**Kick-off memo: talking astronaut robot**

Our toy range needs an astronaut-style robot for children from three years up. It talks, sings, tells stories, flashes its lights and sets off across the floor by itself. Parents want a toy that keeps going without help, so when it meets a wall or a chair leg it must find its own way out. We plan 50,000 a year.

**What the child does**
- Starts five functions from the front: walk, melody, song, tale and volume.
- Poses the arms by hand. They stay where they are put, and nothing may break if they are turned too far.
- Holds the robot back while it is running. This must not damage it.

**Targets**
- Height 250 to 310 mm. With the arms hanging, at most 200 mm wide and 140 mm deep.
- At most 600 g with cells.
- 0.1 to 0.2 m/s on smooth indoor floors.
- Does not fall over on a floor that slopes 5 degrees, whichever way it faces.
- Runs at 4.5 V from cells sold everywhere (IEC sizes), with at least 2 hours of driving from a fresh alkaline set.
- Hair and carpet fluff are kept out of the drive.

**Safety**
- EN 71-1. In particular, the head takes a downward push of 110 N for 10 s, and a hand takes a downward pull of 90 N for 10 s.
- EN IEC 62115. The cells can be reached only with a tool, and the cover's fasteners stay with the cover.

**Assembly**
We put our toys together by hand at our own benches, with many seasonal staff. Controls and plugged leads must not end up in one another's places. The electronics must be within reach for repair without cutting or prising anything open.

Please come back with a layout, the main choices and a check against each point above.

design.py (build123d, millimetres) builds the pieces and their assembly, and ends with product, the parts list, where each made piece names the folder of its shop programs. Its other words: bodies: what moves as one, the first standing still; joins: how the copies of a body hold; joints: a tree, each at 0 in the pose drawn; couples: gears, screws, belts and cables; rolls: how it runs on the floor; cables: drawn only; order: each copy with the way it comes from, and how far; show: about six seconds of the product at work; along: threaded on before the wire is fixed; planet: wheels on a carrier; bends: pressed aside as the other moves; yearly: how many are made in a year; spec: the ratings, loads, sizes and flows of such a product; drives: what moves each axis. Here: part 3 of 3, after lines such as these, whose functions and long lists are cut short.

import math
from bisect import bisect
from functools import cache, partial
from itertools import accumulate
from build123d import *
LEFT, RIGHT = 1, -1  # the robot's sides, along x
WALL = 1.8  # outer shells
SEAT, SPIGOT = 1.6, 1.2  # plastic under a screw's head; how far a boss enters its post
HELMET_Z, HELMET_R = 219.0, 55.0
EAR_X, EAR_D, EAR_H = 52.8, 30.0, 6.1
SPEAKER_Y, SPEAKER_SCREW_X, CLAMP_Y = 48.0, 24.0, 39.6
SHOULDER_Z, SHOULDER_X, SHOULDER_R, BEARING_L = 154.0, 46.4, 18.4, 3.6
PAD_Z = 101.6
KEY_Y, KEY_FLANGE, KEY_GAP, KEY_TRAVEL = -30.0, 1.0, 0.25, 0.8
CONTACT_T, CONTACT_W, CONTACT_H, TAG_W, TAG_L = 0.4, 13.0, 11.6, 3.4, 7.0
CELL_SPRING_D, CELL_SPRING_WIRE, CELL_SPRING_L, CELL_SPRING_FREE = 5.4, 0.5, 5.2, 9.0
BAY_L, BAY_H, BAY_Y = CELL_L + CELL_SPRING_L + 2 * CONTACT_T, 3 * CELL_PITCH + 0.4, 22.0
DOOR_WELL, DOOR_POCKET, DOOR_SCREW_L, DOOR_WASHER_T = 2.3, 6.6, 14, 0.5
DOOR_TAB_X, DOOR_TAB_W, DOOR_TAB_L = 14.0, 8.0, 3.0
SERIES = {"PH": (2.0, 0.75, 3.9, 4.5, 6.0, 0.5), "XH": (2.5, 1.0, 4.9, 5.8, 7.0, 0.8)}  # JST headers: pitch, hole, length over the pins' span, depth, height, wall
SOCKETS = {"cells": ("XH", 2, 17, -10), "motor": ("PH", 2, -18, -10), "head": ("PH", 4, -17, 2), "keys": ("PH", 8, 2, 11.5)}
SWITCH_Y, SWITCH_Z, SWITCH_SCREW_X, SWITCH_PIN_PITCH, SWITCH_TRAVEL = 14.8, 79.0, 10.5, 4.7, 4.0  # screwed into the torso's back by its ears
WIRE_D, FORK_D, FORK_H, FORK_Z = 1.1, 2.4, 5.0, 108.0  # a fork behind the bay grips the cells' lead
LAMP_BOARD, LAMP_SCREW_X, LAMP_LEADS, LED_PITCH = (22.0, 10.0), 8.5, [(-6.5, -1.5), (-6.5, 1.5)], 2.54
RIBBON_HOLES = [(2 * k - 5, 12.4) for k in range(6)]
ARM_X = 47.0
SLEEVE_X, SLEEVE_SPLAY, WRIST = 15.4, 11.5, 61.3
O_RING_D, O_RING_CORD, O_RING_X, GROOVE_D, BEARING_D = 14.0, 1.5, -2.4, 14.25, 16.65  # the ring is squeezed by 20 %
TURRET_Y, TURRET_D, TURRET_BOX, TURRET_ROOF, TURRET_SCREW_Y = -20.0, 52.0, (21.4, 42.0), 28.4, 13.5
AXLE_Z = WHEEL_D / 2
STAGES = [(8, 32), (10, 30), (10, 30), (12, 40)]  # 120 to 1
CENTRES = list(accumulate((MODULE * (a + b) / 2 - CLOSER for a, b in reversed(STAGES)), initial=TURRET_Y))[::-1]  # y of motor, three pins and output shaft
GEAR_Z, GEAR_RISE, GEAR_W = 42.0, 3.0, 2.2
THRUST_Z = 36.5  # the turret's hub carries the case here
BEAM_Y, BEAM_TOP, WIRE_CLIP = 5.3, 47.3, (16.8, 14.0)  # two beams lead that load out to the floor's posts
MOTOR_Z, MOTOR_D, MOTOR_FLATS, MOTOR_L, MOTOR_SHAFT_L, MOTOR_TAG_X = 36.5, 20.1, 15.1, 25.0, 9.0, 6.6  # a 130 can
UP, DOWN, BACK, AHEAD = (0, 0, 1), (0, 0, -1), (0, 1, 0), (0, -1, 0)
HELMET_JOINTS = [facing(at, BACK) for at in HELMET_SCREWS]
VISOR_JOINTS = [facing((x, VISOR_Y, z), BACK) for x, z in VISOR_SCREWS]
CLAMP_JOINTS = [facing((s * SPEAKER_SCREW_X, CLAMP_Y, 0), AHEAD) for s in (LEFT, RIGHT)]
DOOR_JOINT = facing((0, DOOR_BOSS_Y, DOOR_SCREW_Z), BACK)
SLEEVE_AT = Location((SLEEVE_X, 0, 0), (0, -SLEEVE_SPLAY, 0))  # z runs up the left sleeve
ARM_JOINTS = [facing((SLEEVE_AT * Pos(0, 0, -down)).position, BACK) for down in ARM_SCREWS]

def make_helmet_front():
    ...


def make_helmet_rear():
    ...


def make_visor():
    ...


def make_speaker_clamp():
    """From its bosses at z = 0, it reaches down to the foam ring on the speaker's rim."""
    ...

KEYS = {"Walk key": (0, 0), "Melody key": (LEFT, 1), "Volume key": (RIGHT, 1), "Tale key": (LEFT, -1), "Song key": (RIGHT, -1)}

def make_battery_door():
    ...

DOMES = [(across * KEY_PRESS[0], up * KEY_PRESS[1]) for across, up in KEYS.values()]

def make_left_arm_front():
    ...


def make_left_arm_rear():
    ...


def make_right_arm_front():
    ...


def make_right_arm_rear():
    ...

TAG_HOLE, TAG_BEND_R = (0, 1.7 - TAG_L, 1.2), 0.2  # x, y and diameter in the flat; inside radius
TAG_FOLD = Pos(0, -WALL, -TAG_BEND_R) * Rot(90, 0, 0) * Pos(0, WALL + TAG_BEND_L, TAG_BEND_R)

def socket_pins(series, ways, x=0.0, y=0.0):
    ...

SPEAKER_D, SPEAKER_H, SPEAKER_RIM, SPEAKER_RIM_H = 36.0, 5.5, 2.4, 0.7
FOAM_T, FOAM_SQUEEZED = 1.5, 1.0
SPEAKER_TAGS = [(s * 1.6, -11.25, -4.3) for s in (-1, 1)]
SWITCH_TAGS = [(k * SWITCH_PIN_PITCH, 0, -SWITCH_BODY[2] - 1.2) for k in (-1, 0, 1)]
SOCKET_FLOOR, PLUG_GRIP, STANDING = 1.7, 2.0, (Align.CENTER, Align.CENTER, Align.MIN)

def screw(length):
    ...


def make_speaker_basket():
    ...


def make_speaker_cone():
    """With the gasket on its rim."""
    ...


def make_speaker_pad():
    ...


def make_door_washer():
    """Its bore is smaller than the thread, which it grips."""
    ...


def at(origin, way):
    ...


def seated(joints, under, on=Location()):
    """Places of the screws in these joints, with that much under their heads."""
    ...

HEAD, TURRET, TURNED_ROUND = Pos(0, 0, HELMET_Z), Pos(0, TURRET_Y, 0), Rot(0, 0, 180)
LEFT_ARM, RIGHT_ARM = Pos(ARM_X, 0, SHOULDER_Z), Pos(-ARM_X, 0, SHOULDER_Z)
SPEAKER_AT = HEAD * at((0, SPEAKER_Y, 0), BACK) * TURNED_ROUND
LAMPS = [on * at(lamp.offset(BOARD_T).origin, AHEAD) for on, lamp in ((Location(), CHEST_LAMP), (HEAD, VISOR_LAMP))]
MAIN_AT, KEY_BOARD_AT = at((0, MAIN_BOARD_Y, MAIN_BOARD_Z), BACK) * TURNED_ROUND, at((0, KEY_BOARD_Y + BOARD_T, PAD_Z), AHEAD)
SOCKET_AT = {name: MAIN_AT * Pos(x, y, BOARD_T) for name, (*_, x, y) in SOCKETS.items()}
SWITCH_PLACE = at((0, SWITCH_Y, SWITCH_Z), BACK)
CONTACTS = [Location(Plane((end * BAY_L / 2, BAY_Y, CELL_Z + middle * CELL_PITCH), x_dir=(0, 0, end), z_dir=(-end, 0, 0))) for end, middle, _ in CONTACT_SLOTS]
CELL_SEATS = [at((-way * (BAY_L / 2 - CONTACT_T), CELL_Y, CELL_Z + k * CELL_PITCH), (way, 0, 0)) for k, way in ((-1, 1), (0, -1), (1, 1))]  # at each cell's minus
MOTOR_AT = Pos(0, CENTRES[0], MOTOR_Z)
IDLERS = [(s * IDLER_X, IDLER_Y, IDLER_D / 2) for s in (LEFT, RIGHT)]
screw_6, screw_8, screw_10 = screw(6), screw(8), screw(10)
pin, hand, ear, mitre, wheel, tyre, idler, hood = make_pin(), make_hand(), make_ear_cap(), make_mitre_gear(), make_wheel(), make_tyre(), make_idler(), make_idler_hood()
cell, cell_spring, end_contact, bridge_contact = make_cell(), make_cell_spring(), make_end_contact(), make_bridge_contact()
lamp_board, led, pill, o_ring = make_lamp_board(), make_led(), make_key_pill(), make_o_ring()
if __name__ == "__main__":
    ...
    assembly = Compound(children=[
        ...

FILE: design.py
        *[place * cell_spring for place in CELL_SEATS],  # Cell spring
        *[place * Pos(0, 0, CELL_SPRING_L) * cell for place in CELL_SEATS],  # Cell
        Location() * make_battery_door(),  # Battery door-1
        Location(DOOR_JOINT.offset(0.1)) * make_door_washer(),  # Door washer-1
        Location(DOOR_JOINT.offset(DOOR_POCKET + SEAT)) * screw(DOOR_SCREW_L),  # Door screw-1
        HEAD * make_helmet_front(),  # Helmet front-1
        HEAD * make_helmet_rear(),  # Helmet rear-1
        HEAD * make_visor(),  # Visor-1
        *[Location(Plane((s * EAR_X, 0, HELMET_Z), x_dir=(0, s, 0), z_dir=(s, 0, 0))) * ear for s in (LEFT, RIGHT)],  # Ear cap
        *[place * screw_8 for place in seated(HELMET_JOINTS, SEAT, HEAD)],  # Helmet screw
        *[place * screw_8 for place in seated(VISOR_JOINTS, WALL, HEAD)],  # Visor screw
        SPEAKER_AT * make_speaker_basket(),  # Speaker-1
        SPEAKER_AT * make_speaker_cone(),  # Speaker cone-1
        SPEAKER_AT * Pos(0, 0, -SPEAKER_RIM_H - 0.5 - FOAM_T) * make_speaker_pad(),  # Speaker pad-1
        HEAD * at((0, CLAMP_Y, 0), AHEAD) * make_speaker_clamp(),  # Speaker clamp-1
        *[place * screw_8 for place in seated(CLAMP_JOINTS, SEAT, HEAD)],  # Clamp screw
        LEFT_ARM * make_left_arm_front(),  # Left arm front-1
        LEFT_ARM * make_left_arm_rear(),  # Left arm rear-1
        RIGHT_ARM * make_right_arm_front(),  # Right arm front-1
        RIGHT_ARM * make_right_arm_rear(),  # Right arm rear-1
        *[side * LEFT_ARM * SLEEVE_AT * Pos(0, 0, -WRIST) * hand for side in (Location(), TURNED_ROUND)],  # Hand
        *[at((s * (ARM_X + O_RING_X), 0, SHOULDER_Z), (1, 0, 0)) * o_ring for s in (LEFT, RIGHT)],  # Friction ring
        *[at((s * (ARM_X + joint.origin.X), SEAT, SHOULDER_Z + joint.origin.Z), BACK) * screw_8 for s in (LEFT, RIGHT) for joint in ARM_JOINTS],  # Arm screw
    ])


def made(material, finish, *names, **more):
    return {name: {"folder": name.lower().replace(" ", "_"), "material": material, "finish": finish, **more} for name in names}


def bought(name, what, material, finish, grams, **more):
    return {name: {"bought": what, "material": material, "finish": finish, "grams": grams, **more}}


def connector(header, housing, name):
    series, ways = SOCKETS[name][:2]
    kind = f"{ways} ways, {3 if series == 'XH' else 2} A"
    return {**bought(header, f"{series} header, {kind}", "pa6", NATURAL, ways / 20), **bought(housing, f"{series} crimp plug, {kind}", "pa6", NATURAL, ways / 20)}


def copies(name, *numbers):
    return [f"{name}-{k}" for k in numbers]


def put(names, way=None, travel=30):
    return {"put": names if isinstance(names, list) else [names], **({"from": list(way), "travel": travel} if way else {})}


def group(name, *steps):
    return {"group": name, "steps": list(steps)}


def hinge(name, on, moves, middle, axis, **more):
    return {"name": name, "type": "hinge", "on": on, "moves": moves, "at": list(middle), "axis": list(axis), **more}


def lead(colour, leaves, arrives, *route):
    """A 26 AWG wire along its route."""
    points = [Vector(p) for p in route]
    ways = [Vector(leaves), *((b - a).normalized() + (c - b).normalized() for a, b, c in zip(points, points[1:], points[2:])), Vector(arrives)]
    return {"d": WIRE_D, "finish": f"{colour} plastic", "through": [["frame", list(p), list(w.normalized())] for p, w in zip(points, ways)]}


def pole_at(name, pole, height):
    return spot(SOCKET_AT[name], *socket_pins(*SOCKETS[name][:2])[pole], height)


def wire(colour, name, pole, arrives, *route):
    """A wire from its crimp contact on one pin of a socket, out of the plug and along its route."""
    cable = lead(colour, BACK, arrives, pole_at(name, pole, SERIES[SOCKETS[name][0]][4] + PLUG_GRIP), *route)
    return {**cable, "through": [["frame", list(pole_at(name, pole, SOCKET_FLOOR)), list(BACK)], *cable["through"]]}


def neck_route(pole):
    """From the head socket up through the neck."""
    x, across = pole_at("head", pole, 0).X, 3 - 2 * pole
    return [(x, 1, 112), (x - 1, 2, 130), (across, 0, 160), (across, 0, 180)]


def over_board(pole):
    """From the key socket over the main board's upper edge."""
    x = pole_at("keys", pole, 0).X
    return [(x, 0, 119), (x, -4, 129), (x, -14, 132)]


def cell_loop(pole):
    """From the cells' socket round the chest and down through the fork."""
    x, y = pole_at("cells", pole, 0).X, BAY_Y - WALL - 1.2 * (2 - pole)
    return [(x, 3 + 1.5 * pole, 99), *((a, b + 1.5 * pole, z) for a, b, z in ((-25, 7, 125), (-20, 8, 150), (0, 9, 156), (18, 10, 149), (12, 13, 130))),
            (0, y, FORK_Z + 5), (0, y, FORK_Z), (0, y, FORK_Z - 4)]


def spot(place, *local):
    return (place * Pos(*local)).position


WHITE, NAVY, BLUE, SMOKED = "#f0f0ec plastic", "#1c1470 plastic", "#0c1cc4 plastic", "#0b090b plastic"
DARK, GREY, NATURAL = "#14101e plastic", "#2a2a2e plastic", "#f4f1e4 plastic"
MOTOR, SPEAKER = "small brushed DC motor 130, 4.5 V, 12000 rpm, knurled shaft", "mylar cone toy speaker 36 mm, 8 ohm, 0.5 W"
SWITCH = "slide switch SPDT with screw ears and solder tags, 2 A, 12.7 x 6.9, 4 mm travel, lever 10"
PLUS_X, MINUS_X = (1, 0, 0), (-1, 0, 0)
PILLS = copies("Key pill", 1, 2, 3, 4, 5)
HEADERS = ["Socket-1", "Head socket-1", "Key socket-1", "Cell socket-1"]
PLUGS = ["Plug-1", "Head plug-1", "Key plug-1", "Cell plug-1"]
TRAIN = ["rotor", "first gear", "second gear", "third gear", "drive shaft"]
TRAIN_GEARS = ["Motor pinion-1", "First gear-1", "Second gear-1", "Third gear-1", "Output gear-1"]

product = {
    "name": "Talking astronaut toy robot",
    "yearly": 50000,

    "pieces": {
        **made("ABS", WHITE, "Base floor", "Base top", "Torso front", "Torso rear", "Battery door", "Helmet front", "Helmet rear", "Speaker clamp"),
        **made("ABS", WHITE, "Left arm front", "Left arm rear", "Right arm front", "Right arm rear"),
        **made("ABS", NAVY, "Ear cap", "Hand", "Left boot trim", "Right boot trim"),
        **made("ABS", BLUE, "Chest plate", set=True),
        **made("PC", SMOKED, "Visor"),
        **made("ABS", DARK, *KEYS),
        **made("ABS", GREY, "Gear case", "Gear lid", "Turret top", "Turret bottom", "Wheel", "Idler", "Idler hood"),
        **made("acetal (POM)", NATURAL, "Motor pinion", "First gear", "Second gear", "Third gear", "Output gear", "Clutch plate", "Mitre gear"),
        **made("TPE", "black rubber", "Tyre"),
        **made("silicone", "grey rubber", "Key mat"),
        **made("cold-heading steel C10C", "nickel", "Pin", "Axle", "Output shaft"),
        **made("spring steel", "steel", "Clutch spring"),
        **made("spring steel", "nickel", "Cell spring"),
        **made("steel DC01", "nickel", "End contact", "Bridge contact", set=True),  # rigid plates: the coils do the springing
        **made("FR4", "green", "Main board", "Key board", "Lamp board"),
        **{f"{name} screw": {"bought": "TAPPING 2.6x8"} for name in ("Base", "Lid", "Case", "Turret", "Torso", "Helmet", "Visor", "Arm", "Hood", "Board", "Clamp")},
        "Switch screw": {"bought": "TAPPING 2.6x6"}, "Lug screw": {"bought": "TAPPING 2.6x10"}, "Door screw": {"bought": f"TAPPING 2.6x{DOOR_SCREW_L}"},
        "Cell": {"bought": "CELL AA"}, "LED": {"bought": "LED 5"}, "Friction ring": {"bought": "ORING 14x1.5"},
        **bought("Motor", MOTOR, "steel", "zinc steel", 16.6), **bought("Motor shaft", MOTOR, "steel", "steel", 0.27),  # only the shaft's free end is drawn
        **bought("Motor capacitor", "ceramic disc capacitor 100 nF 50 V", "ceramic", "#d9772b plastic", 0.15),
        **bought("Speaker", SPEAKER, "zinc steel", "zinc steel", 8.6), **bought("Speaker cone", SPEAKER, "polyester film", "black", 0.4),
        **bought("Switch", SWITCH, "zinc steel", "zinc steel", 1.54), **bought("Switch lever", SWITCH, "pom", "black plastic", 0.3),
        **bought("Speaker pad", "foam ring 32 x 36 x 1.5", "foam", "black", 0.03),
        **bought("Key pill", "conductive carbon rubber pill 3 x 0.5", "rubber", "black rubber", 0.005),
        **bought("Door washer", "nylon retaining washer for a 2.6 screw, 2.1 x 5 x 0.5", "pa6", NATURAL, 0.01),
        **connector("Socket", "Plug", "motor"), **connector("Cell socket", "Cell plug", "cells"), **connector("Head socket", "Head plug", "head"), **connector("Key socket", "Key plug", "keys"),
    },
    "bodies": {
        "frame": ["Base floor-1"],
        "turret": ["Turret top-1", "Turret bottom-1", *copies("Turret screw", 1, 2)],
        "wheels": ["Axle-1", "Mitre gear-2", *copies("Wheel", 1, 2), *copies("Tyre", 1, 2)],
        # The output gear is loose on the shaft and drives it by the clutch's dogs; their slipping has no joint
        "drive shaft": ["Output shaft-1", "Mitre gear-1", "Clutch plate-1", "Clutch spring-1", "Output gear-1"],
        "third gear": ["Third gear-1"], "second gear": ["Second gear-1"], "first gear": ["First gear-1"],
        "rotor": ["Motor shaft-1", "Motor pinion-1"],
        "left idler": ["Idler-1"], "right idler": ["Idler-2"],
        "left arm": ["Left arm front-1", "Left arm rear-1", "Hand-1", "Friction ring-1", *copies("Arm screw", 1, 2)],
        "right arm": ["Right arm front-1", "Right arm rear-1", "Hand-2", "Friction ring-2", *copies("Arm screw", 3, 4)],
        **{name.lower(): [f"{name}-1"] for name in KEYS},
        "switch lever": ["Switch lever-1"],
    },
    "joins": [
        ["Motor pinion-1", "Motor shaft-1", "press"], ["Clutch plate-1", "Output shaft-1", "press"], ["Mitre gear-1", "Output shaft-1", "press"],
        ["Mitre gear-2", "Axle-1", "press"], *([f"Wheel-{k}", "Axle-1", "press"] for k in (1, 2)),  # all on knurls, which are drawn plain
        *([f"Tyre-{k}", f"Wheel-{k}", "snap"] for k in (1, 2)),  # stretched over the rim's lugs, but drawn as moulded
        ["Chest plate-1", "Torso front-1", "stake"], ["Left boot trim-1", "Base top-1", "glue"], ["Right boot trim-1", "Base top-1", "glue"],
        *([pill, "Key mat-1", "overmould"] for pill in PILLS),
        ["Motor capacitor-1", "Motor-1", "solder"], *([f"LED-{k}", f"Lamp board-{k}", "solder"] for k in (1, 2)),
        *([name, "Main board-1", "solder"] for name in HEADERS),
        *([housing, header, "press"] for housing, header in zip(PLUGS, HEADERS)),  # they hold by their friction locks and pull out by hand
        ["Cell spring-1", "Bridge contact-1", "solder"], ["Cell spring-2", "Bridge contact-2", "solder"], ["Cell spring-3", "End contact-2", "solder"],
    ],
    # The turret hangs on the drive shaft. While the floor keeps it straight, the shaft turns in it and the mitre gears turn the wheels;
    # when the wheels are blocked, shaft and turret turn as one until the toy is free.
    "joints": [
        hinge("turret", "drive shaft", "turret", (0, TURRET_Y, THRUST_Z), UP),
        hinge("drive axle", "turret", "wheels", (0, TURRET_Y, AXLE_Z), PLUS_X),
        *(hinge(name, "frame", name, (0, y, GEAR_Z + k * GEAR_RISE), UP) for k, (name, y) in enumerate(zip(TRAIN, CENTRES))),
        hinge("left idler", "frame", "left idler", IDLERS[0], PLUS_X), hinge("right idler", "frame", "right idler", IDLERS[1], PLUS_X),
        # The arms are set by hand and turn all round, so that there is no stop for a child to break
        hinge("left shoulder", "frame", "left arm", (ARM_X, 0, SHOULDER_Z), MINUS_X, holds_by=["Friction ring-1", "Torso front-1"]),
        hinge("right shoulder", "frame", "right arm", (-ARM_X, 0, SHOULDER_Z), MINUS_X, holds_by=["Friction ring-2", "Torso front-1"]),  # each ring bears on both halves
        *({"name": name.lower(), "type": "slide", "on": "frame", "moves": name.lower(), "at": [x, KEY_Y, PAD_Z + z], "axis": list(BACK), "range": [0, KEY_TRAVEL]}
          for name, (x, z) in zip(KEYS, DOMES)),
        {"name": "switch", "type": "slide", "on": "frame", "moves": "switch lever", "at": list(SWITCH_PLACE.position), "axis": list(PLUS_X), "range": [0, SWITCH_TRAVEL]},
    ],
    "bends": [["Key mat-1", f"{name}-1"] for name in KEYS],
    "couples": [
        {"follows": "drive axle", "drive": "turret", "ratio": 1, "between": ["Mitre gear-2", "Mitre gear-1"], "planet": True},
        *({"follows": TRAIN[k], "drive": TRAIN[k + 1], "ratio": -STAGES[k][1] / STAGES[k][0], "between": TRAIN_GEARS[k:k + 2]} for k in (3, 2, 1, 0)),
    ],
    # 0.7 mN m rated at the motor, times 120, times 0.6 for four meshes; the clutch caps the peak. The shaft runs greased, at 87 rpm
    "drives": [{"joint": "drive shaft", "by": ["Motor-1", "Motor shaft-1"], "rated": 0.05, "peak": 0.08, "speed": 520, "brake": False}],
    "rolls": {"along": list(AHEAD), "wheels": [["drive axle", "Tyre-1", "Tyre-2"], ["left idler", "Idler-1"], ["right idler", "Idler-2"]], "driven_by": "drive axle"},
    # Supply: three AA cells, 4.5 V, 1.7 A at most, through the slide switch, which cuts everything, to the cells' socket; on the main board a MOSFET
    #   guards against reversed cells, and a 1.1 A resettable fuse against shorts.
    #   3.3 V, 20 mA, from the main board's regulator for controller (CH32V003F4P6) and flash (W25Q32).
    # Motor, 0.5 A at its rated torque and 1.25 A stalled: 5 A transistor with flyback diode, motor socket, two wires through the base top. No brake, no encoder.
    #   The controller reads its current on a 0.22 ohm shunt and stops it after 1 s over 0.65 A; a 0.5 A resettable fuse of its own backs that up.
    # Speaker, 8 ohm, 0.36 W: bridged amplifier (PAM8302A), head socket, two wires up the neck. Visor lamp, 15 mA: transistor, head socket, two more.
    # Five keys: the controller's inputs, key socket, six wires. Chest lamp, 15 mA: transistor, the key socket's last two wires.
    # Program and sounds are loaded through the board's test pads; they are left out here
    # Only the cells' lead crosses from the torso's back to its front; its loop lets the back lie beside the open toy.
    "cables": [
        lead("red", AHEAD, BACK, spot(CONTACTS[0] * TAG_FOLD, *TAG_HOLE[:2], CONTACT_T), (26, 11, 101), (14, 3, 88), (3, -1, 82), spot(SWITCH_PLACE, *SWITCH_TAGS[1])),
        wire("red", "cells", 0, BACK, *cell_loop(0), (5, 12, 95), (7, 5, 89), (6, 1, 83), spot(SWITCH_PLACE, *SWITCH_TAGS[2])),
        wire("black", "cells", 1, BACK, *cell_loop(1), (-6, 17, 98), (-13, 15, 106), (-24, 13, 130), spot(CONTACTS[1] * TAG_FOLD, *TAG_HOLE[:2], CONTACT_T)),
        *(wire(colour, "motor", k, arrives, (20.5 - 2 * k, 2, 85), (21 - 2 * k, 3, 74), (21 - 2 * k, 3, 63), *((WIRE_CLIP[0] + 0.65 - 1.3 * k, WIRE_CLIP[1], z) for z in (44, 33)),
               *last, spot(MOTOR_AT, side * MOTOR_TAG_X, 0, -MOTOR_L - 2.4))
          for k, (colour, side, arrives, last) in enumerate((("black", LEFT, MINUS_X, [(16, 21, 12)]), ("red", RIGHT, BACK, [(13, 12, 10), (-2, 14, 7.6)])))),
        *(wire("yellow", "head", k, BACK, *neck_route(k), (2 - 3 * k, 16, 201), (1.6 - 3.2 * k, 32, 207.5), spot(SPEAKER_AT, *SPEAKER_TAGS[k])) for k in (0, 1)),
        *(wire(colour, "head", 2 + k, AHEAD, *neck_route(2 + k), (-2 - 2 * k, 0, 200), (-4.5 - 2 * k, 2, 215 + 3 * k), spot(LAMPS[1], *LAMP_LEADS[k], 0))
          for k, colour in enumerate(("black", "blue"))),
        *(wire("grey", "keys", k, AHEAD, *over_board(k), (x, -19.5, 126), (x, -19.5, 119), spot(KEY_BOARD_AT, x, y, 0)) for k, (x, y) in enumerate(RIBBON_HOLES[::-1])),
        *(wire(colour, "keys", 6 + k, AHEAD, *over_board(6 + k)[:2], (-6.5 - 2 * k, -18, 139 + 3 * k), spot(LAMPS[0], *LAMP_LEADS[k], 0)) for k, colour in enumerate(("black", "blue"))),
    ],
    "order": [
        group("motor", put(["Motor-1", "Motor shaft-1"]), put("Motor pinion-1", UP, 10)),
        *(group(f"wheel {k}", put(f"Wheel-{k}"), put(f"Tyre-{k}", way, 10)) for k, way in ((1, PLUS_X), (2, MINUS_X))),
        group("axle", put("Axle-1"), put("Mitre gear-2", PLUS_X, 20), put("@wheel 1", PLUS_X, 10), put("@wheel 2", MINUS_X, 10)),
        group("drive", put("Gear case-1"), put("@motor", UP, 55), put("Motor capacitor-1", DOWN, 10), put(copies("Pin", 1, 2, 3), UP),
              *(put(name, UP) for name in TRAIN_GEARS[1:4]), put("Output shaft-1", UP, 45), put("Clutch spring-1", UP), put("Output gear-1", UP), put("Clutch plate-1", UP),
              put("Gear lid-1", UP), put(copies("Lid screw", 1, 2, 3), UP, 12), put("Turret top-1", DOWN), put("Mitre gear-1", DOWN, 15), put("@axle", DOWN),
              put("Turret bottom-1", DOWN), put(copies("Turret screw", 1, 2), DOWN)),
        *(group(f"idler {k}", put(f"Idler-{k}"), put(f"Pin-{k + 3}", PLUS_X, 20)) for k in (1, 2)),
        group("boots", put("Base top-1"), put(["Left boot trim-1", "Right boot trim-1"], AHEAD)),
        group("base", put("Base floor-1"), put("@idler 1", UP, 55), put("@idler 2", UP, 55), put(copies("Idler hood", 1, 2), UP, 45), put(copies("Hood screw", 1, 2, 3, 4), UP, 45),
              put("@drive", UP, 55), put(copies("Case screw", 1, 2, 3), DOWN, 45), put("@boots", UP, 45), put(copies("Base screw", 1, 2, 3, 4), DOWN, 55)),
        *(group(f"lamp {k}", put(f"Lamp board-{k}"), put(f"LED-{k}", AHEAD, 10)) for k in (1, 2)),
        group("helmet rear", put("Helmet rear-1"), put(["Speaker-1", "Speaker cone-1"], AHEAD, 55), put("Speaker pad-1", AHEAD, 55), put("Speaker clamp-1", AHEAD, 55),
              put(copies("Clamp screw", 1, 2), AHEAD, 55)),
        group("helmet", put("Helmet front-1"), put("Visor-1", AHEAD, 10), put(copies("Visor screw", 1, 2, 3), BACK), put("@lamp 2", BACK), put("Board screw-6", BACK),
              put(copies("Ear cap", 1, 2), BACK, 20), put("@helmet rear", BACK), put(copies("Helmet screw", 1, 2, 3, 4), BACK, 65)),
        *(group(f"{side.lower()} arm", put(f"{side} arm front-1"), put(f"Hand-{k}", BACK, 15), put(f"{side} arm rear-1", BACK, 15), put(copies("Arm screw", 2 * k - 1, 2 * k), BACK),
                put(f"Friction ring-{k}", way, 10)) for k, side, way in ((1, "Left", MINUS_X), (2, "Right", PLUS_X))),
        group("main board", put("Main board-1"), put(HEADERS, BACK, 10)),
        *(group(f"contact {k}", put(plate), put(f"Cell spring-{k}", way, 10))
          for k, plate, way in ((1, "Bridge contact-1", PLUS_X), (2, "Bridge contact-2", MINUS_X), (3, "End contact-2", PLUS_X))),
        group("back", put("Torso rear-1"), put("End contact-1", BACK), *(put(f"@contact {k}", BACK) for k in (1, 2, 3)), put(["Switch-1", "Switch lever-1"], AHEAD, 45),
              put(copies("Switch screw", 1, 2), AHEAD)),
        group("key mat", put("Key mat-1"), put(PILLS, BACK, 5)),  # the pills lie in the mould and come on the mat
        put("Torso front-1"), put("Chest plate-1", AHEAD), put("@lamp 1", BACK, 45), put([f"{name}-1" for name in KEYS], BACK, 45), put("@key mat", BACK, 45), put("Key board-1", BACK, 45),
        put(copies("Board screw", 1, 2, 5), BACK, 45), put("@main board", BACK), put(copies("Board screw", 3, 4), BACK),
        put("@helmet", BACK, 60), put("@left arm", BACK), put("@right arm", BACK), put("@base", DOWN),
        # Each plug comes with its lead and goes straight into the open front; the back lies beside it for the cells' plug
        put(PLUGS, BACK), put("@back", BACK, 75),
        put([*copies("Torso screw", 1, 2, 3, 4), *copies("Lug screw", 1, 2)], BACK, 80), put(copies("Cell", 1, 2, 3), BACK),
        {"put": ["Battery door-1", "Door washer-1"], "path": [[0, 0, -DOOR_TAB_L - 0.2], [0, 25, 0]]}, put("Door screw-1", BACK, 20),
    ],
    "show": [
        {"move": {"switch": SWITCH_TRAVEL}, "seconds": 0.3},
        {"move": {"walk key": KEY_TRAVEL}, "light": True, "seconds": 0.3},
        {"move": {"walk key": 0, "drive shaft": -720, "turret": 720, "left shoulder": 90, "right shoulder": 30}, "seconds": 1.8, "steady": True},
        {"move": {"drive shaft": -900, "left shoulder": 180, "right shoulder": 180}, "seconds": 1.2},
        {"move": {"drive shaft": -1080, "left shoulder": 30, "right shoulder": 90}, "seconds": 1.2},
        {"move": {"drive shaft": -1560, "turret": 1200, "left shoulder": 0, "right shoulder": 0}, "seconds": 1.2, "steady": True},
    ],
    "spec": {
        "size": [177, 120, 280], "grams": 500, "volts": 4.5,
        "loads": [{"on": "Helmet front-1", "newtons": 110, "way": list(DOWN)}, {"on": "Hand-1", "newtons": 90, "way": list(DOWN)}],  # EN 71-1: 10 s of push, of pull
    },
}
